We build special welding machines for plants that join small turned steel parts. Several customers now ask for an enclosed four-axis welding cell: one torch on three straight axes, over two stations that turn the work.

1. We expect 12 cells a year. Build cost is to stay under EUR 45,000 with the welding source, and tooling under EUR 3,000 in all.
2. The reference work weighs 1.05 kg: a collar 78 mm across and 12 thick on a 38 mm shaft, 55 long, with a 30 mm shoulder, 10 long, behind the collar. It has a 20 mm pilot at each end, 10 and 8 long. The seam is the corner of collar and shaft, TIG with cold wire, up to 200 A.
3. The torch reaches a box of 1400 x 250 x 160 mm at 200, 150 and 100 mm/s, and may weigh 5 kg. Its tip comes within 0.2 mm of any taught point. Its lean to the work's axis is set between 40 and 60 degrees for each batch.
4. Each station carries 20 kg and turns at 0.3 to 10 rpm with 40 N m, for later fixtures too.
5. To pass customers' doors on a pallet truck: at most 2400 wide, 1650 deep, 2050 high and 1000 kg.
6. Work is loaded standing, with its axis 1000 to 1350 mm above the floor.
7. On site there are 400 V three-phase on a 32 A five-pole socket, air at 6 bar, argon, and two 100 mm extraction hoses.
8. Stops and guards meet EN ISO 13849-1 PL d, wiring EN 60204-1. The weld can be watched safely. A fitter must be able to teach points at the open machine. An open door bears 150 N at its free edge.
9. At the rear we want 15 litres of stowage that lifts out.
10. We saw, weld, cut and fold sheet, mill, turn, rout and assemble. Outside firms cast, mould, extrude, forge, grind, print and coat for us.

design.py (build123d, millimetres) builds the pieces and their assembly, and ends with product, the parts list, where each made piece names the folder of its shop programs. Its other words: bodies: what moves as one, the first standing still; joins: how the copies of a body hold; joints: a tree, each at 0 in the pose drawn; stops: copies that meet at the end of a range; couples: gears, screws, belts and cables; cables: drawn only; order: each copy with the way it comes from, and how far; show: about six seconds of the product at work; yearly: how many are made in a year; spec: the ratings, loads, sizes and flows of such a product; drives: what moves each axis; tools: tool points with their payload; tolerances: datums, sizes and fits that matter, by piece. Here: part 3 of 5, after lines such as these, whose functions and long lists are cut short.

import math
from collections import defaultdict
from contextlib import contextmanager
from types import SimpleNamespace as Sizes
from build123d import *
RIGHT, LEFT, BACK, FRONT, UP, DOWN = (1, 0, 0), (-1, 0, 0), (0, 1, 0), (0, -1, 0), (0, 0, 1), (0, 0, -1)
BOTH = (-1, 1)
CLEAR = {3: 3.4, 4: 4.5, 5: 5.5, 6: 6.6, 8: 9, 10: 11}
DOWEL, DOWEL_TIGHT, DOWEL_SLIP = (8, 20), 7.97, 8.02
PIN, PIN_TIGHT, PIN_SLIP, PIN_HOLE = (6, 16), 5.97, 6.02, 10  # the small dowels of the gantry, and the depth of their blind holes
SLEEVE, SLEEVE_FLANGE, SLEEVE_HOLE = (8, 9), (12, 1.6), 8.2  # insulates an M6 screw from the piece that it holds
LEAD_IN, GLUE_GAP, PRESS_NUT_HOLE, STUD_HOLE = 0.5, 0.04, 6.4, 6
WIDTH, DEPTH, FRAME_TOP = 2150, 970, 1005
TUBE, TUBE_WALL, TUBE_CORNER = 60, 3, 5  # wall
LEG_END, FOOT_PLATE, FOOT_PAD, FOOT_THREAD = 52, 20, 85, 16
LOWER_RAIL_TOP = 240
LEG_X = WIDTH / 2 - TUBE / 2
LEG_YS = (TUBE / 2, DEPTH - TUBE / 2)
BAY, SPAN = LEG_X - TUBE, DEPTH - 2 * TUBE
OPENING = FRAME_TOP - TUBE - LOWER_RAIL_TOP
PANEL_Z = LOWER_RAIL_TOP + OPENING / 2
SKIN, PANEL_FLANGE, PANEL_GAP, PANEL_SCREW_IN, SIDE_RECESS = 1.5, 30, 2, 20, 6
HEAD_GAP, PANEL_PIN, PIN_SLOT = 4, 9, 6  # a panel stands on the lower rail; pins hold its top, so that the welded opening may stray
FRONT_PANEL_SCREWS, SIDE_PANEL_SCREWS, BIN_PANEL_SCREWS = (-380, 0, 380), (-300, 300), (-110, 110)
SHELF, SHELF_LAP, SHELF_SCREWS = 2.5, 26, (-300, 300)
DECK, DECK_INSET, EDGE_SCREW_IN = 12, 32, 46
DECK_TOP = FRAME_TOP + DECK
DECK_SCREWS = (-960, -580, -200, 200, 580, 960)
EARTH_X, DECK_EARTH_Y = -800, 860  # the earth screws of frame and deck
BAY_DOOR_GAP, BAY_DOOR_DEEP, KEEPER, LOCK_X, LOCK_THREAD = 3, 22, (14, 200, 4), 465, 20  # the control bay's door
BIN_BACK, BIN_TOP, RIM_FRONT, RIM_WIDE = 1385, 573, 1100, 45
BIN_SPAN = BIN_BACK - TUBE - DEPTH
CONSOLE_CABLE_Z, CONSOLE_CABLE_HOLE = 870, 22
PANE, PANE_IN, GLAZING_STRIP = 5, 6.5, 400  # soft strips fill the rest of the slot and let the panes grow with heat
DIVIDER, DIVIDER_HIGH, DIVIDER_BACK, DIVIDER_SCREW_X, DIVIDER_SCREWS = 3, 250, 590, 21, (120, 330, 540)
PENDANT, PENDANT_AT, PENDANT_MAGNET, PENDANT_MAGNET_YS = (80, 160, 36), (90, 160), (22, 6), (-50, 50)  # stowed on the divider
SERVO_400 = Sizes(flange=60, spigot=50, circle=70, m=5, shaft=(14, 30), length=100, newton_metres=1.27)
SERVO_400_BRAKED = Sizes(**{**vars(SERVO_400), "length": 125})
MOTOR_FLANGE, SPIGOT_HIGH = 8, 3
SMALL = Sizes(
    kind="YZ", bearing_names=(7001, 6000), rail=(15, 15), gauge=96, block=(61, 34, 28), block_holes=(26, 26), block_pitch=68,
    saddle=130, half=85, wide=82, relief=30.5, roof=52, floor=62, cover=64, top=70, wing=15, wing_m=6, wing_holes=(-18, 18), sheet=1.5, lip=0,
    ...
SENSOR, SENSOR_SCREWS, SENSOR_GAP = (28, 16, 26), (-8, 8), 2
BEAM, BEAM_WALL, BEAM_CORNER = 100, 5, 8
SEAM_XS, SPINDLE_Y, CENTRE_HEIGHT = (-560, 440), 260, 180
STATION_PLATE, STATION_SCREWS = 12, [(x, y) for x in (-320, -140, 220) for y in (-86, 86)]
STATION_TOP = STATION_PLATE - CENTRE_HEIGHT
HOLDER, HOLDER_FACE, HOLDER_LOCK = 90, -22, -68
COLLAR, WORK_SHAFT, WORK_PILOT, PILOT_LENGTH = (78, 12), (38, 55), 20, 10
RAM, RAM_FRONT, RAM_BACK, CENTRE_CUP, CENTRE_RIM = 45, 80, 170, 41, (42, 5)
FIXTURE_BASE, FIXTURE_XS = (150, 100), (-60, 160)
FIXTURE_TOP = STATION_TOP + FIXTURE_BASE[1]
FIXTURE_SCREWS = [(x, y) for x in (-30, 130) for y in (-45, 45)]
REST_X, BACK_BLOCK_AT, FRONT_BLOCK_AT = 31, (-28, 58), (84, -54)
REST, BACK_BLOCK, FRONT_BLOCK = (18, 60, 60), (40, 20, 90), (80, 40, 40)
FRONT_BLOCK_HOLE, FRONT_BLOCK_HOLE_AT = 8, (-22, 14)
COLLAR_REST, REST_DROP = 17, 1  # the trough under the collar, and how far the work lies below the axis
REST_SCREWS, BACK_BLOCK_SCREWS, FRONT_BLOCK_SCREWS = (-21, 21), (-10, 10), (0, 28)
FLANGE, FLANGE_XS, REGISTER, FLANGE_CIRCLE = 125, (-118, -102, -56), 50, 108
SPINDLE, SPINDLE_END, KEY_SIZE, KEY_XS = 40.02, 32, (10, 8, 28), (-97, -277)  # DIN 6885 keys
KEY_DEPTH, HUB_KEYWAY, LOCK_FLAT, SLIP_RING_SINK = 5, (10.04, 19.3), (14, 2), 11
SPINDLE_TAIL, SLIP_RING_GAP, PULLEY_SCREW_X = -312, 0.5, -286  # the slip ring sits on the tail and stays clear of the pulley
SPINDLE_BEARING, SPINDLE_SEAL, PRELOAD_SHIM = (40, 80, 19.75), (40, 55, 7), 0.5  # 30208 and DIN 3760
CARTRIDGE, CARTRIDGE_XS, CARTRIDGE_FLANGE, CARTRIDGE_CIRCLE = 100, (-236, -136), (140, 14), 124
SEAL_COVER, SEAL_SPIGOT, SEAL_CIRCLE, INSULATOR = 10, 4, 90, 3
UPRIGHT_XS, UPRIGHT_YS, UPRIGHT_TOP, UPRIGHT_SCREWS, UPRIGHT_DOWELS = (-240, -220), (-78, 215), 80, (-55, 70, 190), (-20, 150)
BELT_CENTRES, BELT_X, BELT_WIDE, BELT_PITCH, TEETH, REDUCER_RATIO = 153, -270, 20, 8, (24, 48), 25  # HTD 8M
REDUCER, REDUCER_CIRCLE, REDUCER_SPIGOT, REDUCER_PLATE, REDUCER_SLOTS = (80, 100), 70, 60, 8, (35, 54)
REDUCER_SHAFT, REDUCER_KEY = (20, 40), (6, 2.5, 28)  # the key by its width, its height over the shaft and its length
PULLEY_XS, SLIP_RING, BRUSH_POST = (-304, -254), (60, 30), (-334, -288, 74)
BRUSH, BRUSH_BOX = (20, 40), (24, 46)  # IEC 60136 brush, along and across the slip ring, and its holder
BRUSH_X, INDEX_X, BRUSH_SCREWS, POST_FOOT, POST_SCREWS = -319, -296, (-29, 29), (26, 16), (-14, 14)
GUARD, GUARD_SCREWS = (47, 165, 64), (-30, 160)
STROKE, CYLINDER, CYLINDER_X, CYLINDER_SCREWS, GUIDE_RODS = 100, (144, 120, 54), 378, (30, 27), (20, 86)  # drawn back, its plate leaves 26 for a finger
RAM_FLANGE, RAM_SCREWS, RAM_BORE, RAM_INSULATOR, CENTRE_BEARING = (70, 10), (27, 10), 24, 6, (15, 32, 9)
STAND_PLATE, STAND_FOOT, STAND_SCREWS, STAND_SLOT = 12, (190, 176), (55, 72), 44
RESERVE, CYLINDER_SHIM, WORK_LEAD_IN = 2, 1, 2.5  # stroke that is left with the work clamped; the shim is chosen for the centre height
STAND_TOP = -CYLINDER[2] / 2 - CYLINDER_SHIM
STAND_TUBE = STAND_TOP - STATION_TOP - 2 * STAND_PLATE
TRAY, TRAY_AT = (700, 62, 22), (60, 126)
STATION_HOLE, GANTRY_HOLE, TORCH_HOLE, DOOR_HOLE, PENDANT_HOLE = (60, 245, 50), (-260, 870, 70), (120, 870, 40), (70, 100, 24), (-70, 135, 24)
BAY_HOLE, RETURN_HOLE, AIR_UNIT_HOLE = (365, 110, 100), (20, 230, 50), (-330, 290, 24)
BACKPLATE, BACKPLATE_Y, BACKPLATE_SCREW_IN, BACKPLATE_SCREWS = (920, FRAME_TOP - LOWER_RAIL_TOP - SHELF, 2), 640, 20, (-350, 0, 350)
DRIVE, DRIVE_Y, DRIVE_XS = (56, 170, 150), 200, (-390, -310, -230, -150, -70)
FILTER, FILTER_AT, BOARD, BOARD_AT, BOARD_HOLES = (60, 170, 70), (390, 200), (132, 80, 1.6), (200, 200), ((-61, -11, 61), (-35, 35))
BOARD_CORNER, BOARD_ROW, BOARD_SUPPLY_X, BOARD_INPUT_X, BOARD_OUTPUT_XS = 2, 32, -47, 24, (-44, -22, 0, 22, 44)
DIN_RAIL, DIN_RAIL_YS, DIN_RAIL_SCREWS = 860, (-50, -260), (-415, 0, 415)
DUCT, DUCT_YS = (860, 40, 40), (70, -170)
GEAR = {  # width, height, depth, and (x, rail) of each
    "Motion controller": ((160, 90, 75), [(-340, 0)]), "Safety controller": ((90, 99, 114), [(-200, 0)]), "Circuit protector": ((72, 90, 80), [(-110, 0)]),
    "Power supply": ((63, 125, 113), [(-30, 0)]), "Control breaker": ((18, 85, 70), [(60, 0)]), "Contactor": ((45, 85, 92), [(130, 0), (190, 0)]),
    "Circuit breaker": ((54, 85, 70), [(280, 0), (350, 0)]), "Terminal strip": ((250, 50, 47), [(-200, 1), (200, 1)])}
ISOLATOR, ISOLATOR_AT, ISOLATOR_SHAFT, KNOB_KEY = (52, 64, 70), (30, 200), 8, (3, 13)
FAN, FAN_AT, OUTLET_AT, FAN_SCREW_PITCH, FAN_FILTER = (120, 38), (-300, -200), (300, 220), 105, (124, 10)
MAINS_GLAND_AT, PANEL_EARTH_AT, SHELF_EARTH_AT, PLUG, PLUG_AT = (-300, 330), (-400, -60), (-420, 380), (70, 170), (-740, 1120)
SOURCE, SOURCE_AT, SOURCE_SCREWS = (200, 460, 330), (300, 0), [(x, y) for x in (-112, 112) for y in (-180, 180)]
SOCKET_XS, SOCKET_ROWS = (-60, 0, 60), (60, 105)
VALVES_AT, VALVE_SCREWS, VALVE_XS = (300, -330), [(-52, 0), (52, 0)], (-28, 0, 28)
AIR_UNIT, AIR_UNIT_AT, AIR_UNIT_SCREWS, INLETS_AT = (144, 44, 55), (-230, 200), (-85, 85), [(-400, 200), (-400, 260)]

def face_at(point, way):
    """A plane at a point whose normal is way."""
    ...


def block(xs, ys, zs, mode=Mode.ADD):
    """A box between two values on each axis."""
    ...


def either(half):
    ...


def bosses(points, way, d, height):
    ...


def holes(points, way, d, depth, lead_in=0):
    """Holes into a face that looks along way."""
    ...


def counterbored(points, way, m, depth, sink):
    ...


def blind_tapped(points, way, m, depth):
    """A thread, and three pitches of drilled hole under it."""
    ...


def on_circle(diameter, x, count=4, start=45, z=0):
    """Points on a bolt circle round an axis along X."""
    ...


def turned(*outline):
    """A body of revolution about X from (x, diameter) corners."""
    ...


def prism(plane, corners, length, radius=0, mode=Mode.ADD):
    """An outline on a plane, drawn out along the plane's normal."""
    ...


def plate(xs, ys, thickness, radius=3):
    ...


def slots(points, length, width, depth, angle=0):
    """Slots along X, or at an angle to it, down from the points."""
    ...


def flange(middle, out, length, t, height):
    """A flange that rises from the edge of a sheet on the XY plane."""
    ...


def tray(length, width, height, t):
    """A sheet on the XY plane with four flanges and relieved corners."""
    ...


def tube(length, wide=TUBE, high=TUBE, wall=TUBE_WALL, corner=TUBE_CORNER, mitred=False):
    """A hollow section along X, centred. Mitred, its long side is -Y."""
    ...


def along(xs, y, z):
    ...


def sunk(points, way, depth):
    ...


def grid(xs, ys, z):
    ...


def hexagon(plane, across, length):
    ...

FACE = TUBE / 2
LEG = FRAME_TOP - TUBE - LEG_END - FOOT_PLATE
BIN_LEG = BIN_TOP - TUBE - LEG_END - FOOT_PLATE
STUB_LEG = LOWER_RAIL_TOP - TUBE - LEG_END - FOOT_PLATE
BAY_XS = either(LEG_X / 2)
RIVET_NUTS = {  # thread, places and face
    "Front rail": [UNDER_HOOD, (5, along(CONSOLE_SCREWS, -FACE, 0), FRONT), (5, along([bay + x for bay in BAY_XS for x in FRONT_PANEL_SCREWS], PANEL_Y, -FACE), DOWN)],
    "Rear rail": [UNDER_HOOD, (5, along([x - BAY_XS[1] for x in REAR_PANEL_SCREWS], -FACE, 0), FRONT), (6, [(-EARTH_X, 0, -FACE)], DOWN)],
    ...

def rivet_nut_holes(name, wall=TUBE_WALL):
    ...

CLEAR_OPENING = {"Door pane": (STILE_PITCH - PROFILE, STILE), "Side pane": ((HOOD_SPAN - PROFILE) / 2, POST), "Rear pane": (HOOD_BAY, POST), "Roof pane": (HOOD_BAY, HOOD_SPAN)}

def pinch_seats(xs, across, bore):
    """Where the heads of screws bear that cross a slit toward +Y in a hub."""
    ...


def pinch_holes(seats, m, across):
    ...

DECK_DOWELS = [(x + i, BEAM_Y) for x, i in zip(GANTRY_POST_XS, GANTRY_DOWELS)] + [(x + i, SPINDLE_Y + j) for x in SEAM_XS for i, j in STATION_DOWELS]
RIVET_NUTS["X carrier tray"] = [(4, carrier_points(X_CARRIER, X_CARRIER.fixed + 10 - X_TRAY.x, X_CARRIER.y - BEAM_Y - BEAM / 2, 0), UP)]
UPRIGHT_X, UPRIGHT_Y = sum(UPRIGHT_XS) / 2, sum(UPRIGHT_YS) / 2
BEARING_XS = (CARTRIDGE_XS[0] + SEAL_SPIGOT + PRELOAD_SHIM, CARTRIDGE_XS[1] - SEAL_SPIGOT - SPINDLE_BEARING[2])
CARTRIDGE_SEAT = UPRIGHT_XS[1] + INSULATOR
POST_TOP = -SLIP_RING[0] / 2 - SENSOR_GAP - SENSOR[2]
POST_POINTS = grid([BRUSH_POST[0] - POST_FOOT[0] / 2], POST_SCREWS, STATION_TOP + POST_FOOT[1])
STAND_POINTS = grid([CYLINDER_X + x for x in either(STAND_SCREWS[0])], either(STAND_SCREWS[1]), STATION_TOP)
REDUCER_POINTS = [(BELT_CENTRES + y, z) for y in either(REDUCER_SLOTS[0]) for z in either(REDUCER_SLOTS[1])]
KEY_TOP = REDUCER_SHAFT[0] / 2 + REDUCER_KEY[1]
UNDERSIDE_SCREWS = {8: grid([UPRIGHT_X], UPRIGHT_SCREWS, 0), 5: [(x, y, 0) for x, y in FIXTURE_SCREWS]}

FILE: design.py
def make_belt_guard():
    """Face down, seen from the upright: it slides over the pulleys, closes them in down to the plate, and is screwed to the upright's top."""
    (deep, low, hub), t = GUARD, SKIN
    half, top = (UPRIGHT_YS[1] - UPRIGHT_YS[0]) / 2 - 2 * t, UPRIGHT_TOP - t
    with BuildPart() as guard:
        block(either(half), (-low, top), (0, t))
        holes(along(either(half), top, t), UP, 2 * t, t)
        flange((0, top, 0), BACK, 2 * (half - t), t, deep + UPRIGHT_XS[1] - UPRIGHT_XS[0])
        for s in BOTH:
            flange((s * half, (top - t - low) / 2, 0), (s, 0, 0), top - t + low, t, deep - 1)
        holes([(-UPRIGHT_Y, 0, t)], UP, hub, t)
        holes(along([y - UPRIGHT_Y for y in GUARD_SCREWS], UPRIGHT_TOP + t, deep + UPRIGHT_X - UPRIGHT_XS[0]), BACK, CLEAR[5], t)
    return guard.part


def make_reducer_plate():
    """Slides in its slots to tension the belt."""
    x, y = REDUCER_SLOTS
    with BuildPart() as mount:
        plate(either(x + 19), either(y + 12), REDUCER_PLATE, 8)
        holes([(0, 0, REDUCER_PLATE)], UP, REDUCER_SPIGOT + 0.4, REDUCER_PLATE)
        holes([(i, j, REDUCER_PLATE) for _, i, j in on_circle(REDUCER_CIRCLE, 0, start=0)], UP, CLEAR[6], REDUCER_PLATE)
        slots(grid(either(x), either(y), REDUCER_PLATE), 8, 7, REDUCER_PLATE)
    return mount.part


REDUCER_PINCH = pinch_seats([REDUCER[1] - 14], 30, SERVO_400.shaft[0])


def make_reducer_case():
    """From its output face along X."""
    across, length = REDUCER
    with BuildPart() as case:
        turned((-SPIGOT_HIGH, 20.1), (-SPIGOT_HIGH, REDUCER_SPIGOT), (0, REDUCER_SPIGOT), (0, across), (length, across), (length, SERVO_400.spigot),
               (length - 4, SERVO_400.spigot), (length - 4, 30.1), (20, 30.1), (20, 20.1))
        holes(on_circle(REDUCER_CIRCLE, 0, start=0), LEFT, 6, 12)
        holes(on_circle(SERVO_400.circle, length), RIGHT, SERVO_400.m, 14)
        holes(sunk(REDUCER_PINCH, DOWN, across), UP, 8, across)  # for the key of the clamping screw
    return case.part


def make_reducer_output():
    (d, length), (wide, _, key) = REDUCER_SHAFT, REDUCER_KEY
    with BuildPart() as shaft:
        turned((-length, 0), (-length, d - 1), (LEAD_IN - length, d), (20.1, d), (20.1, 30), (55, 30), (55, 0))
        with BuildSketch(), Locations((4 + key / 2 - length, 0)):
            SlotOverall(key, wide)
        extrude(amount=KEY_TOP)
    return shaft.part


def make_reducer_input():
    with BuildPart() as sun:
        turned((55.5, 0), (55.5, 30), (94, 30), (94, SERVO_400.shaft[0]), (69, SERVO_400.shaft[0]), (69, 0))
        block((76, 94), (0, 15), either(0.6), Mode.SUBTRACT)
        pinch_holes(REDUCER_PINCH, 3, 30)
    return sun.part


def make_slip_ring():
    """Centred on the spindle's tail and screwed against its end face, which passes the welding current."""
    (across, length), face, bore = SLIP_RING, PULLEY_XS[0] - SLIP_RING_GAP, SPINDLE_END + 0.02
    with BuildPart() as ring:
        turned((SPINDLE_TAIL, CLEAR[10]), (SPINDLE_TAIL, bore), (face - LEAD_IN, bore), (face, bore + 1), (face, across - 1), (face - LEAD_IN, across),
               (face - length + LEAD_IN, across), (face - length, across - 1), (face - length, 22), (face - length + SLIP_RING_SINK, 22), (face - length + SLIP_RING_SINK, CLEAR[10]))
    return ring.part


def make_brush_post():
    back, front, wide = BRUSH_POST
    with BuildPart() as post:
        block((back, front), either(wide / 2), (STATION_TOP, POST_TOP))
        block((back - POST_FOOT[0], back), either(wide / 2), (STATION_TOP, STATION_TOP + POST_FOOT[1]))
        holes(POST_POINTS, UP, CLEAR[6], POST_FOOT[1])
        blind_tapped(grid([BRUSH_X], BRUSH_SCREWS, POST_TOP), UP, 4, 11)
        blind_tapped(grid([INDEX_X], SENSOR_SCREWS, POST_TOP), UP, 3, 8)
    return post.part


def make_return_brush():
    """A copper-graphite brush in its spring holder."""
    xs = [BRUSH_X + x for x in either(BRUSH_BOX[0] / 2)]
    with BuildPart() as brush:
        block(xs, either(BRUSH_POST[2] / 2 - 1), (POST_TOP, POST_TOP + 4))
        block(xs, either(BRUSH_BOX[1] / 2), (POST_TOP, POST_TOP + 22))
        block([BRUSH_X + x for x in either(BRUSH[0] / 2)], either(BRUSH[1] / 2), (POST_TOP, 0))
        holes([(xs[1], 0, 0)], RIGHT, SLIP_RING[0], BRUSH_BOX[0])
        holes(grid([BRUSH_X], BRUSH_SCREWS, POST_TOP + 4), UP, CLEAR[4], 4)
    return brush.part


FIXTURE_X = sum(FIXTURE_XS) / 2
REST_POINTS = grid([REST_X], REST_SCREWS, FIXTURE_TOP)
BACK_BLOCK_POINTS = along([BACK_BLOCK_AT[0] + x for x in BACK_BLOCK_SCREWS], BACK_BLOCK_AT[1], FIXTURE_TOP)
FRONT_BLOCK_POINTS = along([FRONT_BLOCK_AT[0] + x for x in FRONT_BLOCK_SCREWS], FRONT_BLOCK_AT[1], FIXTURE_TOP)
BLOCK_GRIP = 34  # metal under the heads of the screws that hold the blocks


def make_fixture_base():
    wide, high = FIXTURE_BASE
    with BuildPart() as base:
        tube(FIXTURE_XS[1] - FIXTURE_XS[0], wide, high, BEAM_WALL, BEAM_CORNER)
        holes([(x - FIXTURE_X, y, -high / 2) for x, y in FIXTURE_SCREWS], DOWN, 5, BEAM_WALL)
        holes([(x - FIXTURE_X, y, high / 2) for x, y, _ in REST_POINTS + BACK_BLOCK_POINTS + FRONT_BLOCK_POINTS], UP, 5, BEAM_WALL)
    return base.part


def fixture_block(size, screws):
    length, wide, high = size
    block(either(length / 2), either(wide / 2), (0, high))
    counterbored([(x, y, high) for x, y in screws], UP, 5, high, high - BLOCK_GRIP)


def make_work_rest():
    """Two troughs hold shaft and collar, anywhere within 12 mm along the axis, until the ram picks the work up."""
    length, wide, high = REST
    with BuildPart() as rest:
        fixture_block(REST, [(0, y) for y in REST_SCREWS])
        holes([(length / 2, 0, -FIXTURE_TOP)], RIGHT, WORK_SHAFT[0] + 2 * REST_DROP, length)
        block((-length / 2 - COLLAR_REST, -length / 2), either(wide / 2), (0, high - 24))
        holes([(-length / 2, 0, -FIXTURE_TOP)], RIGHT, COLLAR[0] + 2 * REST_DROP, COLLAR_REST)
    return rest.part


def make_back_block():
    with BuildPart() as bar:
        fixture_block(BACK_BLOCK, [(x, 0) for x in BACK_BLOCK_SCREWS])
    return bar.part


def make_front_block():
    with BuildPart() as bar:
        fixture_block(FRONT_BLOCK, [(x, 0) for x in FRONT_BLOCK_SCREWS])
        holes([(FRONT_BLOCK_HOLE_AT[0], -FRONT_BLOCK[1] / 2, FRONT_BLOCK_HOLE_AT[1])], FRONT, FRONT_BLOCK_HOLE, FRONT_BLOCK[1])
    return bar.part


def make_stand_foot():
    with BuildPart() as foot:
        plate(either(STAND_FOOT[0] / 2), either(STAND_FOOT[1] / 2), STAND_PLATE, 10)
        slots(grid(either(STAND_SCREWS[0]), either(STAND_SCREWS[1]), STAND_PLATE), STAND_SLOT - CLEAR[8], CLEAR[8], STAND_PLATE)
        holes([(0, 0, STAND_PLATE)], UP, 40, STAND_PLATE)
    return foot.part


def make_stand_tube():
    with BuildPart() as column:
        tube(STAND_TUBE, BEAM, BEAM, BEAM_WALL, BEAM_CORNER)
    return column.part


def cylinder_points(z, x=0):
    return grid([x + k for k in either(CYLINDER_SCREWS[0])], either(CYLINDER_SCREWS[1]), z)


def make_stand_top():
    with BuildPart() as top:
        plate(either(CYLINDER[0] / 2), either(CYLINDER[1] / 2), STAND_PLATE, 6)
        holes(cylinder_points(STAND_PLATE), UP, 6, STAND_PLATE)
    return top.part


def make_cylinder_shim():
    with BuildPart() as shim:
        plate(either(CYLINDER[0] / 2), either(CYLINDER[1] / 2), CYLINDER_SHIM, 6)
        holes(cylinder_points(CYLINDER_SHIM), UP, CLEAR[6], CYLINDER_SHIM)
    return shim.part


CYLINDER_FRONT = CYLINDER_X - CYLINDER[0] / 2
CYLINDER_PORTS = (CYLINDER_FRONT + 16, CYLINDER_FRONT + CYLINDER[0] - 16)
RAM_POINTS = [(RAM_BACK, y, z) for y in either(RAM_SCREWS[0]) for z in either(RAM_SCREWS[1])]


def make_cylinder_body():
    """Guided cylinder of 40 bore, with a flow limiter and a pilot-operated check valve in each port."""
    length, wide, high = CYLINDER
    with BuildPart() as body:
        block((CYLINDER_FRONT, CYLINDER_FRONT + length), either(wide / 2), either(high / 2))
        holes(grid([CYLINDER_FRONT], either(GUIDE_RODS[1] / 2), 0), LEFT, GUIDE_RODS[0] + 0.08, length)
        holes([(CYLINDER_FRONT, 0, 0)], LEFT, 16.08, 10)
        holes([(CYLINDER_FRONT + 10, 0, 0)], LEFT, 40.08, STROKE + 20)
        counterbored(cylinder_points(high / 2, CYLINDER_X), UP, 6, high, 9)
        bosses(along(CYLINDER_PORTS, wide / 2, 0), BACK, 14, 18)
    return body.part


def make_cylinder_slide():
    with BuildPart() as slide:
        block((RAM_BACK, RAM_BACK + 12), either(CYLINDER[1] / 2 - 1), either(22))
        bosses(grid([RAM_BACK + 12], either(GUIDE_RODS[1] / 2), 0), RIGHT, GUIDE_RODS[0], CYLINDER_FRONT - RAM_BACK + 68)
        bosses([(RAM_BACK + 12, 0, 0)], RIGHT, 16, CYLINDER_FRONT - RAM_BACK)
        bosses([(CYLINDER_FRONT + 10 + RESERVE, 0, 0)], RIGHT, 40, 20)
        holes(RAM_POINTS, LEFT, 6, 12)
    return slide.part


def make_ram():
    (across, thick), (_, bore, wide), back = RAM_FLANGE, CENTRE_BEARING, RAM_BACK - RAM_INSULATOR
    with BuildPart() as ram:
        turned((RAM_FRONT, bore + 1), (RAM_FRONT, RAM - 2), (RAM_FRONT + 1, RAM), (back - thick, RAM), (back - thick, across), (back, across), (back, RAM_BORE),
               (RAM_FRONT + 2 * wide, RAM_BORE), (RAM_FRONT + 2 * wide, bore + GLUE_GAP), (RAM_FRONT + LEAD_IN, bore + GLUE_GAP))
        holes(sunk(RAM_POINTS, RIGHT, RAM_INSULATOR), RIGHT, SLEEVE_HOLE, thick)
    return ram.part


def make_ram_insulator():
    """Cuts the way from the work to the frame, so that no welding current crosses the centre's bearings."""
    face, spigot = RAM_BACK - RAM_INSULATOR, RAM_BORE - 0.2
    with BuildPart() as disc:
        turned((face - 4, 0), (face - 4, spigot - 1), (face - 4 + LEAD_IN, spigot), (face, spigot), (face, RAM_FLANGE[0]), (RAM_BACK, RAM_FLANGE[0]), (RAM_BACK, 0))
        holes(RAM_POINTS, RIGHT, CLEAR[6], RAM_INSULATOR)
    return disc.part


def make_live_centre():
    face, seat, (bore, _, wide) = WORK_SHAFT[1], WORK_PILOT + 0.2, CENTRE_BEARING
    (rim, band), tail = CENTRE_RIM, RAM_FRONT + 2 * wide - 0.5
    with BuildPart() as centre:
        turned((face + 10, 0), (face + 10, seat), (face + WORK_LEAD_IN, seat), (face, seat + 2 * WORK_LEAD_IN), (face, rim - 2), (face + 1, rim), (face + band, rim),
               (face + band + 0.5, CENTRE_CUP), (RAM_FRONT - 2, CENTRE_CUP), (RAM_FRONT - 2, bore + 4), (RAM_FRONT, bore + 4), (RAM_FRONT, bore - 0.01), (tail - LEAD_IN, bore - 0.01), (tail, bore - 1), (tail, 0))
        blind_tapped([(tail, 0, 0)], RIGHT, 6, 12)
    return centre.part


def make_spatter_tray():
    with BuildPart() as pan:
        tray(*TRAY, SKIN)
    return pan.part


# ---------------------------------------------------------------- control gear


def fan_screws(z, at=(0, 0)):
    return grid([at[0] + k for k in either(FAN_SCREW_PITCH / 2)], [at[1] + k for k in either(FAN_SCREW_PITCH / 2)], z)


def lug_points(x, y, size, z):
    return grid([x], (y - size[1] / 2 - 7, y + size[1] / 2 + 7), z)


def board_points(z, at=(0, 0)):
    return grid([at[0] + x for x in BOARD_HOLES[0]], [at[1] + y for y in BOARD_HOLES[1]], z)

def gear_screws():
    return ([p for x in DRIVE_XS for p in lug_points(x, DRIVE_Y, DRIVE, 0)] + lug_points(*FILTER_AT, FILTER, 0) + lug_points(*ISOLATOR_AT, ISOLATOR, 0)
            + grid(DIN_RAIL_SCREWS, DIN_RAIL_YS + DUCT_YS, 0))


RIVET_NUTS["Backplate"] = [(4, [(-x, y, 0) for x, y, _ in gear_screws()], DOWN)]


def make_backplate():
    """The gear sits on its underside."""
    wide, high, t = BACKPLATE
    with BuildPart() as sheet:
        tray(wide, high, BACKPLATE_SCREW_IN + 14, t)
        rivet_nut_holes("Backplate", t)
        holes([(-x, y, t) for x, y, _ in board_points(0, BOARD_AT)], UP, 4.2, t)
        holes(along(BACKPLATE_SCREWS, -high / 2, BACKPLATE_SCREW_IN), FRONT, CLEAR[6], t)
        holes(along(BACKPLATE_SCREWS[::2], high / 2, BACKPLATE_SCREW_IN), BACK, PRESS_NUT_HOLE, t)
    return sheet.part


def lugged_case(size):
    wide, high, deep = size
    block(either(wide / 2), either(high / 2), (0, deep))
    block(either(wide / 2), either(high / 2 + 14), (0, 3))
    holes(lug_points(0, 0, size, 3), UP, CLEAR[4], 3)


DRIVE_PLUGS = Sizes(supply=(-14, 55), control=(-14, 5), motor=(-14, -45), bus=(14, 45), safety=(14, 0), encoder=(14, -45))


def make_servo_drive():
    wide, high, deep = DRIVE
    with BuildPart() as drive:
        lugged_case(DRIVE)
        for x, y in vars(DRIVE_PLUGS).values():
            block((x - 7, x + 7), (y - 18, y + 18), (deep, deep + 12))
        for z in range(10, 70, 10):
            block((wide / 2 - 10, wide / 2), either(high / 2), (z, z + 6), Mode.SUBTRACT)  # heat sink
    return drive.part


def make_mains_filter():
    with BuildPart() as case:
        lugged_case(FILTER)
        for y in either(FILTER[1] / 2 - 14):
            block(either(22), (y - 8, y + 8), (FILTER[2], FILTER[2] + 12))
    return case.part


def make_din_rail():
    """EN 60715, 35 x 7.5."""
    side = [(13.5, 0), (13.5, 6.5), (17.5, 6.5), (17.5, 7.5), (12.5, 7.5), (12.5, 1)]
    with BuildPart() as rail:
        prism(Plane.YZ.offset(-DIN_RAIL / 2), side + [(-y, z) for y, z in reversed(side)], DIN_RAIL)
        holes(along(DIN_RAIL_SCREWS, 0, 1), UP, CLEAR[4], 1)
    return rail.part


def make_rail_gear(name):
    """A case with two rows of terminals, which hooks behind the rail's lips."""
    wide, high, deep = GEAR[name][0]
    with BuildPart() as case:
        block(either(wide / 2), either(high / 2), (4, 0.7 * deep))
        block(either(wide / 2), either(high / 2 - 14), (4, deep))
        block(either(wide / 2), either(17.5), (6.5, 7.5), Mode.SUBTRACT)
        block(either(wide / 2), either(15.5), (4, 7.5), Mode.SUBTRACT)
        ways = int(wide // 12)
        holes(grid([(k - (ways - 1) / 2) * 11 for k in range(ways)], either(high / 2 - 7), 0.7 * deep), UP, 5, 4)
    return case.part


def make_duct():
    length, wide, high = DUCT
    with BuildPart() as duct:
        block(either(length / 2), either(wide / 2), (0, high))
        block(either(length / 2), either(wide / 2 - 2), (2, high), Mode.SUBTRACT)
        with Locations(*along(range(-400, 401, 40), 0, high)):
            Box(10, wide, 2 * (high - 8), mode=Mode.SUBTRACT)
        holes(along(DIN_RAIL_SCREWS, 0, 2), UP, CLEAR[4], 2)
    return duct.part


def make_output_board():
    with BuildPart() as board:
        plate(either(BOARD[0] / 2), either(BOARD[1] / 2), BOARD[2], BOARD_CORNER)
        holes(board_points(BOARD[2]), UP, 3.2, BOARD[2])
    return board.part


def make_fan():
    side, deep = FAN
    with BuildPart() as fan:
        plate(either(side / 2), either(side / 2), deep, 6)
        holes([(0, 0, deep)], UP, side - 5, deep)
        bosses([(0, 0, 0)], UP, 46, deep - 4)
        block(either(side / 2), either(3), (0, 3))
        with PolarLocations(37, 7), Locations(Pos(0, 0, deep / 2) * Rot(40, 0, 0)):
            Box(34, 28, 1.5)
        holes(fan_screws(0), DOWN, CLEAR[4], deep)
    return fan.part


def make_fan_filter():
    side, deep = FAN_FILTER
    with BuildPart() as cassette:
        plate(either(side / 2), either(side / 2), deep, 6)
        slots(grid([0], range(-42, 43, 12), deep), 84, 7, deep)
        holes(fan_screws(deep), UP, CLEAR[4], deep)
    return cassette.part


def make_bulkhead(thread, across, bore):
    """A cable gland or a hose coupling: its thread points to -Z."""
    with BuildPart() as fitting:
        hexagon(Plane.XY, across, 7)
        bosses([(0, 0, 7)], UP, across - 3, 18)
        bosses([(0, 0, 0)], DOWN, thread, 12)
        holes([(0, 0, 25)], UP, bore, 37)
    return fitting.part


def make_mains_plug():
    """IEC 60309, along X from its cable."""
    across, length = PLUG
    with BuildPart() as plug:
        turned((0, 0), (0, 30), (22, 34), (40, across - 12), (length - 55, across - 6), (length - 55, across), (length - 45, across), (length - 45, 63), (length, 63),
               (length, 57), (length - 40, 57), (length - 40, 0))
        bosses(on_circle(30, length - 40, count=5), RIGHT, 6, 36)
    return plug.part


def make_isolator_knob():
    with BuildPart() as knob:
        plate(either(32), either(32), 6, 6)
        bosses([(0, 0, 6)], UP, 48, 12)
        block(either(7), either(24), (18, 32))
        bosses([(0, 0, 0)], DOWN, 22, 14)
        block(either(KNOB_KEY[0] / 2), (0, KNOB_KEY[1]), (0.2 - SKIN, 0))
        holes([(0, 0, -14)], DOWN, ISOLATOR_SHAFT + 3, 14)
    return knob.part


def make_isolator():
    """Its shaft reaches into the knob on the door."""
    with BuildPart() as switch:
        lugged_case(ISOLATOR)
        bosses([(0, 0, 0)], UP, ISOLATOR_SHAFT, DEPTH - BACKPLATE_Y - 4)
    return switch.part


def make_welding_source():
    wide, length, high = SOURCE
    with BuildPart() as source:
        prism(Plane.XZ.offset(-length / 2), [(-wide / 2, 12), (wide / 2, 12), (wide / 2, high), (-wide / 2, high)], length, 10)
        for y in sorted({y for _, y in SOURCE_SCREWS}):
            block(either(wide / 2 - 12), (y - 15, y + 15), (0, 12))
            block(either(wide / 2 + 24), (y - 15, y + 15), (0, 3))
        holes([(x, y, 3) for x, y in SOURCE_SCREWS], UP, CLEAR[6], 3)
        bosses(along(SOCKET_XS, length / 2, high - SOCKET_ROWS[0]), BACK, 30, 14)  # torch, return and supply sockets
        bosses(along(SOCKET_XS, length / 2, high - SOCKET_ROWS[1]), BACK, 18, 14)  # feeder, control and weld inhibit
        for z in range(50, 200, 20):
            block(either(wide / 2 - 30), (length / 2 - 3, length / 2), (z, z + 8), Mode.SUBTRACT)
    return source.part


def make_valve_block():
    with BuildPart() as valves:
        plate(either(60), either(30), 22)
        for x in VALVE_XS:
            block((x - 11, x + 11), (-55, 45), (22, 56))
            bosses(grid([x], (0, 25), 56), UP, 12, 14)
        counterbored([(x, y, 22) for x, y in VALVE_SCREWS], UP, 4, 22, 6)
    return valves.part


def make_air_unit():
    """On a wall bracket, with Y up: lockable shut-off valve, filter regulator and safe exhaust valve in a row along X."""
    (wide, high, deep), pitch = AIR_UNIT, AIR_UNIT[0] / 3
    z = deep / 2 + 2
    with BuildPart() as service:
        plate(either(AIR_UNIT_SCREWS[1] + 10), either(high / 2), 3)
        block(either(wide / 2), either(high / 2), (3, deep))
        bosses([(-wide / 2, 0, z)], LEFT, 12, 8)  # for the shop's hose
        bosses([(-pitch, high / 2, z)], BACK, 36, 26)
        bosses([(0, high / 2, z)], BACK, 32, 42)
        bosses([(0, -high / 2, z)], FRONT, 40, 80)
        bosses([(0, 0, deep)], UP, 40, 18)
        block((pitch - 15, pitch + 15), (high / 2, high / 2 + 40), (z - 15, z + 15))
        bosses([(pitch, -high / 2, z)], FRONT, 20, 40)
        holes(along(AIR_UNIT_SCREWS, 0, 3), UP, CLEAR[5], 3)
    return service.part


# ---------------------------------------------------------------- putting it together

places, bodies, riveted, joins, steps = defaultdict(list), defaultdict(list), defaultdict(int), [], [[]]
HERE = Location()


def frame_at(origin, x=RIGHT, z=UP):
    return Plane(origin=origin, x_dir=x, z_dir=z).location


def point(frame, p):
    return [round(v, 3) for v in (frame * Pos(*p)).position]


def heading(frame, way):
    return [round(v, 5) for v in (frame * Pos(*way)).position - frame.position]


def copy_of(name, at, body="frame"):
    places[name].append(at)
    bodies[body].append(f"{name}-{len(places[name])}")
    return bodies[body][-1]


def step(copies, way, travel, frame=HERE, then=None):
    """One step of the order: the copies come from way, or round a corner if then is a second move outward."""
    if then:
        steps[-1].append({"put": copies, "path": [heading(frame, Vector(way) * travel), heading(frame, then)]})
    else:
        steps[-1].append({"put": copies, **({"from": heading(frame, way), "travel": travel} if way else {})})


def put(name, ats, way=None, travel=100, frame=HERE, body="frame", join=None, then=None):
    """Places copies in a frame as one step of the order; join is (kind, what they are joined to)."""
    copies = [copy_of(name, frame * at, body) for at in (ats if isinstance(ats, list) else [ats])]
    step(copies, way, travel, frame, then)
    if join:
        joins.extend([copy, other, join[0]] for copy in copies for other in join[1:])
    return copies if isinstance(ats, list) else copies[0]


def screws(m, length, points, way, frame=HERE, body="frame", head="Cap", washer=None, then=None):
    """Screws whose heads bear at the points and look along way, each on a washer of (name, thickness) if one is given."""
    seats = [face_at(p, way).location for p in points]
    if washer:
        put(washer[0], seats, way, 10, frame, body)
    seats = [seat * Pos(0, 0, washer[1] if washer else 0) for seat in seats]
    return put(f"{head} screw M{m}x{length}", seats, way, 60 if then else length + 10, frame, body, then=then)


@contextmanager
def built_aside(name, way, travel, frame=HERE, then=None):
    steps.append([])
    yield
    group = steps.pop()
    steps[-1].append({"group": name, "steps": group})
    step([f"@{name}"], way, travel, frame, then)


def bearing(name, at, way, frame, inner_body, outer_body, travel=80):
    """at is its near face on an axis along X."""
    rings = [copy_of(f"{name} {ring} ring", frame * at * ON_END, body) for ring, body in (("inner", inner_body), ("outer", outer_body))]
    step(rings, way, travel, frame)
    return rings


def set_rivet_nuts(*names, body="frame"):
    """In the copies of these pieces that have none yet."""
    for name in names:
        for n, at in list(enumerate(places[name], 1))[riveted[name]:]:
            for m, points, way in RIVET_NUTS[name]:
                put(f"Rivet nut M{m}", [face_at(p, way).location for p in points], way, 20, at, body, ("crimp", f"{name}-{n}"))
        riveted[name] = len(places[name])


def pins(points, frame, body, into):
    """Small dowels, pressed in for half their length at points on a face that looks along Z."""
    put("Small dowel", [Pos(x, y, z - PIN[1] / 2) for x, y, z in points], UP, 30, frame, body, ("press", into))


def grommets(name, holes_at, frame, wall, sheet):
    put(name, [Pos(x, y, wall) * ON_END for x, y, *_ in holes_at], UP, 30, frame, join=("snap", sheet))


def glaze(name, at, way, travel, body="frame"):
    """A pane with a strip on each edge, slid into its slots."""
    with built_aside(f"{name.lower()} {len(places[name]) + 1}", way, travel):
        sheet = put(name, at, body=body)
        for turn, clear in zip(range(0, 360, 90), 2 * CLEAR_OPENING[name]):
            put("Glazing strip", HERE, RIGHT, 20, at * Rot(0, 0, turn) * Pos(clear / 2 + PANE_IN, 0, PANE / 2), body, ("clamp", sheet))


# Every screw in a part that turns, travels or swings goes in with medium-strength thread locker
WASHER_4, WASHER_6, WASHER_8, WIDE_WASHER_6 = ("Washer M4", 0.8), ("Thick washer M6", 3), ("Thick washer M8", 4), ("Wide washer M6", 1.6)
INSULATING_6, LOCKING_10 = ("Insulating sleeve M6", SLEEVE_FLANGE[1]), ("Wedge washer M10", 2.5)
ON_END, KEYS_BACK = Rot(0, 90, 0), Rot(-90, 0, 0)  # turn Z to X, and Z to Y
OVER, ABOUT = Rot(180, 0, 0), Rot(0, 180, 0)


def upright_at(x, y, z):
    return frame_at((x, y, z), UP, LEFT)


def weld_frame():
    low, top, plate_top = LOWER_RAIL_TOP - FACE, FRAME_TOP - FACE, LEG_END + FOOT_PLATE
    leg_xs, bin_y = (-LEG_X, 0, LEG_X), BIN_BACK - FACE
    front = put("Front rail", Pos(0, LEG_YS[0], top))
    ends = put("End rail", [Pos(s * LEG_X, DEPTH / 2, top) * Rot(0, 0, s * 90) for s in BOTH], BACK, join=("weld", front))
    cross = put("Cross rail", Pos(0, DEPTH / 2, top) * Rot(0, 0, 90), BACK, join=("weld", front))
    rear = put("Rear rail", Pos(0, LEG_YS[1], top) * Rot(0, 0, 180), BACK, join=("weld", cross, *ends))
    legs = {}
    for x in leg_xs:
        for y, rail in zip(LEG_YS, (front, rear)):
            if (x, y) != (0, LEG_YS[0]):
                name = "Hinge leg" if (x, y) == (-LEG_X, LEG_YS[1]) else "Leg"
                legs[x, y] = put(name, upright_at(x, y, plate_top + LEG / 2), DOWN, join=("weld", rail, *([ends[x > 0]] if x else [])))
    mullion = put("Console leg", upright_at(0, LEG_YS[0], PANEL_Z), DOWN, join=("weld", front))
    lower = put("Lower front rail", Pos(0, LEG_YS[0], low), DOWN, 200, join=("weld", mullion, *[legs[x, LEG_YS[0]] for x in either(LEG_X)]))
    legs[0, LEG_YS[0]] = put("Stub leg", upright_at(0, LEG_YS[0], plate_top + STUB_LEG / 2), DOWN, join=("weld", lower))
    for name, s in zip(("Lower door rail", "Lower rear rail"), BOTH):
        put(name, Pos(s * LEG_X / 2, LEG_YS[1], low) * Rot(0, 0, 180), DOWN, 200, join=("weld", legs[0, LEG_YS[1]], legs[s * LEG_X, LEG_YS[1]]))
        put("Lower end rail", Pos(s * LEG_X, DEPTH / 2, low) * Rot(0, 0, s * 90), DOWN, 200, join=("weld", *[legs[s * LEG_X, y] for y in LEG_YS]))
    put("Cross rail", Pos(0, DEPTH / 2, low) * Rot(0, 0, 90) * OVER, DOWN, 200, join=("weld", lower, legs[0, LEG_YS[1]]))
    put("Door keeper", Pos(BAY / 2, 0, BAY_DOOR_DEEP), LEFT, 30, BAY_DOOR, join=("weld", legs[0, LEG_YS[1]]))
    sides = []
    for x in leg_xs[1:]:
        rail = put("Bin top rail", Pos(x, (DEPTH + BIN_BACK) / 2, BIN_TOP - FACE) * Rot(0, 0, 90), BACK, join=("weld", legs[x, LEG_YS[1]]))
        put("Bin rail cap", frame_at((x, BIN_BACK, BIN_TOP - FACE), RIGHT, BACK), BACK, 20, join=("weld", rail))
        lower = put("Bin lower rail", Pos(x, DEPTH + BIN_SPAN / 2, low) * Rot(0, 0, 90), BACK, join=("weld", legs[x, LEG_YS[1]]))
        legs[x, bin_y] = put("Bin leg", upright_at(x, bin_y, plate_top + BIN_LEG / 2), BACK, join=("weld", rail, lower))
        sides.append(rail)
    put("Bin cross rail", Pos(BAY_XS[1], bin_y, low), BACK, join=("weld", legs[0, bin_y], legs[LEG_X, bin_y]))
    across = put("Bin cross rail", [Pos(BAY_XS[1], y, BIN_TOP - FACE) * Rot(180, 0, 0) for y in (RIM_FRONT + FACE, bin_y)], UP, join=("weld", *sides))
    z, middle = BIN_TOP + FACE, (RIM_FRONT + BIN_BACK) / 2
    rims = [put("Rim rail", Pos(BAY_XS[1], middle + s * (BIN_BACK - middle - RIM_WIDE / 2), z) * Rot(0, 0, 90 + s * 90), UP, join=("weld", rail)) for s, rail in zip(BOTH, across)]
    for s, rail in zip(BOTH, sides):
        put("Rim end", Pos(BAY_XS[1] + s * (LEG_X + TUBE - RIM_WIDE) / 2, middle, z) * Rot(0, 0, s * 90), UP, join=("weld", rail, *rims))
    for (x, y), leg in legs.items():
        put("Foot plate", Pos(x, y, LEG_END), DOWN, 30, join=("weld", leg))
    put("Levelling foot", [Pos(x, y, 0) for x, y in legs], DOWN, 60)
    set_rivet_nuts(*[name for name in RIVET_NUTS if name.endswith(("rail", "leg"))])
    for y, way in ((0, FRONT), (TUBE, BACK)):
        put("Leg grommet", frame_at((0, y, CONSOLE_CABLE_Z), -Vector(way)), way, 20, join=("snap", mullion))


def panel_pins(at, opening, xs, screw_in):
    put("Set screw M5x20", [face_at(p, FRONT).location for p in along(xs, opening / 2 - PANEL_PIN, screw_in)], FRONT, 60, at, then=(0, 0, 150))


def fit_panel(name, at, opening, xs, screw_in=PANEL_SCREW_IN):
    put(name, Pos(0, -HEAD_GAP / 2, 0), DOWN, 80, at)
    screws(5, 12, along(xs, SKIN - opening / 2, screw_in), BACK, at, head="Button", then=(0, 0, 150))
    panel_pins(at, opening, xs, screw_in)


def hang_side_panel(s):
    """Lifted onto its pins with its foot out, swung in, and screwed from under the rail."""
    at = frame_at((s * (WIDTH / 2 - SIDE_RECESS), DEPTH / 2, PANEL_Z), (0, -s, 0), (-s, 0, 0))
    panel_pins(at, OPENING, SIDE_PANEL_SCREWS, PANEL_SCREW_IN)
    with built_aside(f"side panel {s:+d}", FRONT, 2 * HEAD_GAP, at, then=(0, 0, -80)):
        put("Side panel", Pos(0, -HEAD_GAP / 2, 0), frame=at)
        set_rivet_nuts("Side panel")
    steps[-1][-1]["turn"] = {"at": point(at, (0, OPENING / 2 - HEAD_GAP, PANEL_FLANGE)), "axis": heading(at, RIGHT), "angle": 5}
    put("Button screw M5x16", [face_at(p, FRONT).location for p in along(SIDE_PANEL_SCREWS, -OPENING / 2 - TUBE_WALL, PANEL_SCREW_IN)], FRONT, TUBE + 20, at)


def earth_point(sheet, at, t, body="frame"):
    """A stud in a masked spot, with a serrated washer, the earth wire's lug and a nut."""
    put("Earth stud", HERE, DOWN, 20, at, body, ("press", sheet))
    for name, z in (("Lock washer M6", t), ("Earth lug", t + 0.7), ("Nut M6", t + 1.7)):
        put(name, Pos(0, 0, z), UP, 20, at, body)


def earth_screw(at, length):
    """A serrated washer and the earth wire's lug under a screw of their own, in a masked spot."""
    for name, z in (("Lock washer M6", 0), ("Earth lug", 0.7)):
        put(name, Pos(0, 0, z), UP, 80, at, then=(0, -200, 0))
    screws(6, length, [(0, 0, 1.7)], UP, at)


FRAME_EARTH, DECK_EARTH = frame_at((EARTH_X, LEG_YS[1], FRAME_TOP - TUBE), RIGHT, DOWN), frame_at((EARTH_X, DECK_EARTH_Y, FRAME_TOP), RIGHT, DOWN)
SHELVES = [Pos(x, DEPTH / 2, LOWER_RAIL_TOP) for x in BAY_XS]
GEAR_FRAME = frame_at((BAY_XS[0], BACKPLATE_Y, FRAME_TOP - BACKPLATE[1] / 2), LEFT, BACK)
BAY_DOOR, SOURCE_PANEL = frame_at((BAY_XS[0], DEPTH, PANEL_Z), RIGHT, FRONT), frame_at((BAY_XS[1], DEPTH + SKIN, PANEL_Z), RIGHT, FRONT)
DOOR_EARTH, AIR_UNIT_FRAME = BAY_DOOR * Pos(*PANEL_EARTH_AT, 0) * Rot(0, 0, 180), SOURCE_PANEL * Pos(*AIR_UNIT_AT, 0) * ABOUT
PARTITION = frame_at((-FACE, DEPTH / 2, PANEL_Z), BACK, RIGHT)
PENDANT_FRAME = frame_at((-DIVIDER / 2 - PENDANT_MAGNET[1], PENDANT_AT[0], DECK_TOP + PENDANT_AT[1]), FRONT, LEFT)
CONSOLE = Pos(0, 0, FRAME_TOP - TUBE)


def close_cabinet():
    fit_panel("Partition", PARTITION, OPENING, SIDE_PANEL_SCREWS, FACE)
    for name, hole in (("Bay grommet", BAY_HOLE), ("Return grommet", RETURN_HOLE)):
        grommets(name, [hole], places["Partition"][0], SKIN, "Partition-1")
    for name, at in zip(("Control shelf", "Source shelf"), SHELVES):
        put(name, at, FRONT, DEPTH)
        screws(6, 16, grid(SHELF_SCREWS, either(DEPTH / 2 - EDGE_SCREW_IN), SHELF), UP, at, head="Button")
    set_rivet_nuts("Control shelf", "Source shelf")
    earth_point("Control shelf-1", SHELVES[0] * Pos(*SHELF_EARTH_AT, 0), SHELF)
    put("Mains gland", Pos(*MAINS_GLAND_AT, 0) * OVER, DOWN, 30, SHELVES[0])
    put("Gland nut M25", Pos(*MAINS_GLAND_AT, SHELF), UP, 30, SHELVES[0])
    for x in BAY_XS:
        fit_panel("Front panel", frame_at((x, 0, PANEL_Z), LEFT, BACK), OPENING, FRONT_PANEL_SCREWS)
    with built_aside("backplate", UP, 900):
        put("Backplate", GEAR_FRAME * ABOUT)
        set_rivet_nuts("Backplate")
        put("Press nut M5", [face_at((x, BACKPLATE[1] / 2 - BACKPLATE[2], -BACKPLATE_SCREW_IN), FRONT).location for x in BACKPLATE_SCREWS[::2]], FRONT, 20, GEAR_FRAME, join=("press", "Backplate-1"))
        put("Standoff", [Pos(x, y, -BACKPLATE[2]) for x, y, _ in board_points(0, BOARD_AT)], DOWN, 30, GEAR_FRAME, join=("press", "Backplate-1"))
        rails = put("DIN rail", [Pos(0, y, 0) for y in DIN_RAIL_YS], UP, 30, GEAR_FRAME)
        screws(4, 10, grid(DIN_RAIL_SCREWS, DIN_RAIL_YS, 1), UP, GEAR_FRAME, head="Button")
        put("Wiring duct", [Pos(0, y, 0) for y in DUCT_YS], UP, 30, GEAR_FRAME)
        screws(4, 12, grid(DIN_RAIL_SCREWS, DUCT_YS, 2), UP, GEAR_FRAME, head="Button")
        for x, row, name in sorted((x, row, name) for name, (_, spots) in GEAR.items() for x, row in spots):
            put(name, Pos(x, DIN_RAIL_YS[row], 0), RIGHT, DIN_RAIL / 2 - x + 150, GEAR_FRAME, join=("clamp", rails[row]))
        put("Servo drive 750 W", Pos(DRIVE_XS[0], DRIVE_Y, 0), UP, 50, GEAR_FRAME)
        put("Servo drive 400 W", [Pos(x, DRIVE_Y, 0) for x in DRIVE_XS[1:]], UP, 200, GEAR_FRAME)
        put("Mains filter", Pos(*FILTER_AT, 0), UP, 100, GEAR_FRAME)
        screws(4, 12, [p for x in DRIVE_XS for p in lug_points(x, DRIVE_Y, DRIVE, 3)] + lug_points(*FILTER_AT, FILTER, 3), UP, GEAR_FRAME)
        put("Output board", Pos(*BOARD_AT, 10 - BACKPLATE[2]), UP, 50, GEAR_FRAME)
        screws(3, 6, board_points(10 - BACKPLATE[2] + BOARD[2], BOARD_AT), UP, GEAR_FRAME)
    screws(6, 16, along(BACKPLATE_SCREWS, BACKPLATE_Y - BACKPLATE_SCREW_IN - DEPTH / 2, SHELF + BACKPLATE[2]), UP, SHELVES[0], head="Button", then=(0, -150, 0))
    put("Isolator", Pos(*ISOLATOR_AT, 0), UP, DEPTH - BACKPLATE_Y + 20, GEAR_FRAME)
    screws(4, 12, lug_points(*ISOLATOR_AT, ISOLATOR, 3), UP, GEAR_FRAME)
    put("Valve block", Pos(*VALVES_AT, SHELF), UP, 800, SHELVES[1])
    screws(4, 25, [(VALVES_AT[0] + x, VALVES_AT[1] + y, SHELF + 16) for x, y in VALVE_SCREWS], UP, SHELVES[1])
    put("Deck", Pos(0, 0, FRAME_TOP), UP, 50)
    screws(6, 25, grid(DECK_SCREWS, (EDGE_SCREW_IN, DEPTH - EDGE_SCREW_IN), DECK_TOP), UP)
    earth_screw(FRAME_EARTH, 16)
    earth_screw(DECK_EARTH, 12)
    screws(5, 20, along([BAY_XS[0] + x for x in BACKPLATE_SCREWS[::2]], BACKPLATE_Y - BACKPLATE_SCREW_IN, DECK_TOP), UP)
    put("Dowel", [Pos(x, y, DECK_TOP - DOWEL[1] / 2) for x, y in DECK_DOWELS], UP, 30, join=("press", "Deck-1"))
    for name, spots in (("Station grommet", [(x + STATION_HOLE[0], SPINDLE_Y + STATION_HOLE[1]) for x in SEAM_XS]), ("Gantry grommet", [GANTRY_HOLE]),
                        ("Torch grommet", [TORCH_HOLE]), ("Door grommet", [(s * DOOR_HOLE[0], DOOR_HOLE[1]) for s in BOTH] + [PENDANT_HOLE])):
        grommets(name, spots, Pos(0, 0, FRAME_TOP), DECK, "Deck-1")
    put("Welding source", Pos(*SOURCE_AT, SHELF), UP, 45, SHELVES[1], then=(400, 0, 0))
    screws(6, 16, [(SOURCE_AT[0] + x, SOURCE_AT[1] + y, SHELF + 3) for x, y in SOURCE_SCREWS], UP, SHELVES[1], head="Button")
    put("Divider", frame_at((-DIVIDER / 2, 0, DECK_TOP), BACK, RIGHT), UP, 60)
    screws(6, 12, grid([DIVIDER_SCREW_X], DIVIDER_SCREWS, DECK_TOP + DIVIDER), UP, head="Button")
    with built_aside("pendant", UP, 60, PENDANT_FRAME):
        put("Pendant", PENDANT_FRAME)
        put("Pendant magnet", [Pos(0, y, 0) for y in PENDANT_MAGNET_YS], DOWN, 20, PENDANT_FRAME, join=("magnet", "Divider-1"))


STATIONS = {side: Pos(x, SPINDLE_Y, DECK_TOP + CENTRE_HEIGHT) for side, x in zip(("left", "right"), SEAM_XS)}
joints, couples, stops, drives = [], [], [], []


def joint(name, kind, on, frame, at, axis, **more):
    joints.append({"name": name, "type": kind, "on": on, "moves": name, "at": point(frame, at), "axis": heading(frame, axis), **more})


def fit_servo(name, motor, at, frame, body, rotor, screw):
    case, shaft = copy_of(name, frame * at, body), copy_of(f"Servo shaft {motor.shaft[0]}" if motor is not SERVO_400_BRAKED else "Braked servo shaft", frame * at, rotor)
    step([case, shaft], RIGHT, 60, frame)
    screws(*screw, on_circle(motor.circle, MOTOR_FLANGE), RIGHT, frame * at, body)
    return case, shaft

def build_station(side):
    f, spindle, pulley, rotor = STATIONS[side], f"{side} spindle", f"{side} drive pulley", f"{side} rotor"
    slide, centre, reducer = f"{side} tailstock", f"{side} centre", Pos(UPRIGHT_XS[0], BELT_CENTRES, 0)
    with built_aside(f"{side} station", UP, 300):
        base = put("Station plate", Pos(0, 0, -CENTRE_HEIGHT), frame=f)
        put("Dowel", [Pos(UPRIGHT_X, y, 2 - CENTRE_HEIGHT) for y in UPRIGHT_DOWELS], UP, 30, f, join=("press", base))
        put("Upright", HERE, UP, 30, f)
        put("Fixture base", Pos(FIXTURE_X, 0, STATION_TOP + FIXTURE_BASE[1] / 2), UP, 30, f)
        under = f * Pos(0, 0, -CENTRE_HEIGHT)
        for m, length in ((8, 16), (5, 12)):
            screws(m, length, sunk(UNDERSIDE_SCREWS[m], DOWN, m + 0.5), DOWN, under)
        put("Insulating bush", HERE, RIGHT, 40, f)
        with built_aside(f"{side} cartridge", RIGHT, 120, f):
            shaft = put("Spindle", KEYS_BACK, frame=f, body=spindle)
            seats = (Pos(BEARING_XS[0] + SPINDLE_BEARING[2], 0, 0) * Rot(0, 0, 180), Pos(BEARING_XS[1], 0, 0))
            races = [bearing("Bearing 30208", seat, way, f, spindle, "frame") for seat, way in zip(seats, (LEFT, RIGHT))]
            joins.extend([inner, shaft, "press"] for inner, _ in races)
            put("Cartridge", HERE, RIGHT, 180, f)
            put("Preload shim", Pos(BEARING_XS[0] - PRELOAD_SHIM, 0, 0) * ON_END, LEFT, 90, f)
            for end, way in ((Pos(CARTRIDGE_XS[0], 0, 0) * Rot(0, 0, 180), LEFT), (Pos(CARTRIDGE_XS[1], 0, 0), RIGHT)):
                cover = put("Seal cover", end, way, 90, f)
                screws(5, 20, on_circle(SEAL_CIRCLE, SEAL_COVER, start=0), RIGHT, f * end)
                put("Lip seal", end * Pos(SEAL_COVER - SPINDLE_SEAL[2], 0, 0), way, 90, f, join=("press", cover))
        screws(6, 30, on_circle(CARTRIDGE_CIRCLE, CARTRIDGE_SEAT + CARTRIDGE_FLANGE[1]), RIGHT, f, washer=INSULATING_6)
        put("Key", [Pos(x, 0, SPINDLE_END / 2 - KEY_DEPTH) for x in KEY_XS], UP, 20, f * KEYS_BACK, spindle, ("press", shaft))
        put("Spindle flange", HERE, RIGHT, 60, f, spindle)
        put("End washer", Pos(FLANGE_XS[2], 0, 0), RIGHT, 20, f, spindle)
        screws(10, 20, [(FLANGE_XS[2] + 5, 0, 0)], RIGHT, f, spindle, washer=LOCKING_10)
        put("Holder", HERE, RIGHT, 60, f, spindle)
        put("Set screw M10x16", face_at((HOLDER_LOCK, -REGISTER / 2 - 14, 0), FRONT).location, FRONT, 30, f, spindle)
        wheel = put("Spindle pulley", HERE, LEFT, 70, f, spindle)
        put("Set screw M6x10", face_at((PULLEY_SCREW_X, SPINDLE_END / 2 - KEY_DEPTH + KEY_SIZE[1] + 10, 0), BACK).location, BACK, 20, f, spindle)
        put("Slip ring", HERE, LEFT, 20, f, spindle)
        screws(10, 30, [(PULLEY_XS[0] - SLIP_RING_GAP - SLIP_RING[1] + SLIP_RING_SINK, 0, 0)], LEFT, f, spindle, washer=LOCKING_10)
        put("Reducer plate", reducer * Pos(-REDUCER_PLATE, 0, 0) * frame_at((0, 0, 0), BACK, RIGHT), LEFT, 30, f)
        screws(6, 20, [(UPRIGHT_XS[0] - REDUCER_PLATE, y, z) for y, z in REDUCER_POINTS], LEFT, f, washer=WASHER_6)
        gears = [copy_of(f"Reducer {part}", f * reducer, body) for part, body in (("case", "frame"), ("output", pulley), ("input", rotor))]
        step(gears, RIGHT, 80, f)
        screws(6, 16, on_circle(REDUCER_CIRCLE, -REDUCER_PLATE, start=0), LEFT, f * reducer)
        motor = fit_servo("Servo 400 W", SERVO_400, reducer * Pos(REDUCER[1], 0, 0), f, "frame", rotor, SMALL.motor_screw)
        put("Cap screw M3x10", Pos(*REDUCER_PINCH[0]), UP, 60, f * reducer, rotor)
        joins.append([motor[1], gears[2], "clamp"])
        pinion = put("Drive pulley", Pos(0, BELT_CENTRES, 0), LEFT, 40, f, pulley)
        put("Set screw M6x12", Pos(BELT_X, BELT_CENTRES, KEY_TOP + 12), UP, 30, f, pulley)
        belt = copy_of("Belt", f)
        steps[-1].append({"put": [belt], "in_place": "wound"})  # laid on with the reducer slid toward the spindle
        put("Belt guard", frame_at((UPRIGHT_XS[0] - GUARD[0], UPRIGHT_Y, 0), BACK, RIGHT), LEFT, 80, f)
        screws(5, 8, grid([UPRIGHT_X], GUARD_SCREWS, UPRIGHT_TOP + SKIN), UP, f, head="Button")
        with built_aside(f"{side} brush", LEFT, 70, f):
            put("Brush post", HERE, frame=f)
            put("Return brush", HERE, UP, 20, f)
            screws(4, 12, grid([BRUSH_X], BRUSH_SCREWS, POST_TOP + 4), UP, f)
            put("Proximity switch", Pos(INDEX_X, 0, POST_TOP) * Rot(0, 0, 90), UP, 40, f)
            screws(3, 25, grid([INDEX_X], SENSOR_SCREWS, POST_TOP + SENSOR[2] - 7), UP, f)
        screws(6, 30, POST_POINTS, UP, f, washer=WASHER_6)
        for name, at, points in (("Work rest", (REST_X, 0), REST_POINTS), ("Back block", BACK_BLOCK_AT, BACK_BLOCK_POINTS), ("Front block", FRONT_BLOCK_AT, FRONT_BLOCK_POINTS)):
            put(name, Pos(*at, FIXTURE_TOP), UP, 100, f)
            screws(5, 40, sunk(points, DOWN, BLOCK_GRIP), UP, f)
        put("Workpiece", HERE, RIGHT, PILOT_LENGTH + 1, f, spindle, then=(0, 0, 120))
        with built_aside(f"{side} stand", UP, 30, f):
            foot = put("Stand foot", Pos(CYLINDER_X, 0, STATION_TOP), frame=f)
            column = put("Stand tube", upright_at(CYLINDER_X, 0, STATION_TOP + STAND_PLATE + STAND_TUBE / 2), UP, 30, f, join=("weld", foot))
            put("Stand top", Pos(CYLINDER_X, 0, STAND_TOP - STAND_PLATE), UP, 30, f, join=("weld", column))
        screws(8, 25, sunk(STAND_POINTS, DOWN, STAND_PLATE), UP, f, washer=WASHER_8)
        put("Cylinder shim", Pos(CYLINDER_X, 0, STAND_TOP), UP, 20, f)
        with built_aside(f"{side} ram", RIGHT, 60, f):
            cylinder = copy_of("Cylinder body", f), copy_of("Cylinder slide", f, slide)
            step(list(cylinder), None, 0)
            with built_aside(f"{side} centre", LEFT, 30, f):
                cup = put("Live centre", HERE, frame=f, body=centre)
                races = [bearing("Bearing 6002", Pos(RAM_FRONT + k * CENTRE_BEARING[2], 0, 0), RIGHT, f, centre, slide) for k in range(2)]
                screws(6, 12, [(RAM_FRONT + 2 * CENTRE_BEARING[2], 0, 0)], RIGHT, f, centre, washer=WIDE_WASHER_6)
                ram = put("Ram", HERE, RIGHT, 50, f, slide)
                joins.extend([outer, ram, "glue"] for _, outer in races)
                put("Ram insulator", HERE, RIGHT, 20, f, slide)
            screws(6, 25, sunk(RAM_POINTS, RIGHT, RAM_INSULATOR + RAM_FLANGE[1]), LEFT, f, slide, washer=INSULATING_6)
        screws(6, 55, cylinder_points(CYLINDER[2] / 2 - 9, CYLINDER_X), UP, f)
    screws(8, 20, [(x, y, STATION_TOP) for x, y in STATION_SCREWS], UP, f)
    joint(spindle, "hinge", "frame", f, (CARTRIDGE_XS[1], 0, 0), RIGHT)
    joint(pulley, "hinge", "frame", f * reducer, (0, 0, 0), RIGHT)
    joint(rotor, "hinge", "frame", f * reducer, (REDUCER[1], 0, 0), RIGHT)
    joint(slide, "slide", "frame", f, (CYLINDER_FRONT, 0, 0), RIGHT, range=[0, STROKE - RESERVE])
    joint(centre, "hinge", slide, f, (RAM_FRONT, 0, 0), RIGHT)
    couples.append({"follows": pulley, "drive": spindle, "between": [pinion, wheel], "belt": belt})
    couples.append({"follows": rotor, "drive": pulley, "ratio": REDUCER_RATIO, "between": [gears[2], gears[1]], "unit": True})
    stops.append({"joint": slide, "at": 0, "between": [cup, f"Workpiece-{len(places['Workpiece'])}"]})
    stops.append({"joint": slide, "at": STROKE - RESERVE, "between": list(cylinder)})
    drives.append({"joint": spindle, "by": list(motor), "rated": 40, "peak": 80, "speed": 60})  # the drive limits the peak to what the belt bears
    drives.append({"joint": slide, "by": list(cylinder), "rated": 750, "peak": 750, "speed": 50})
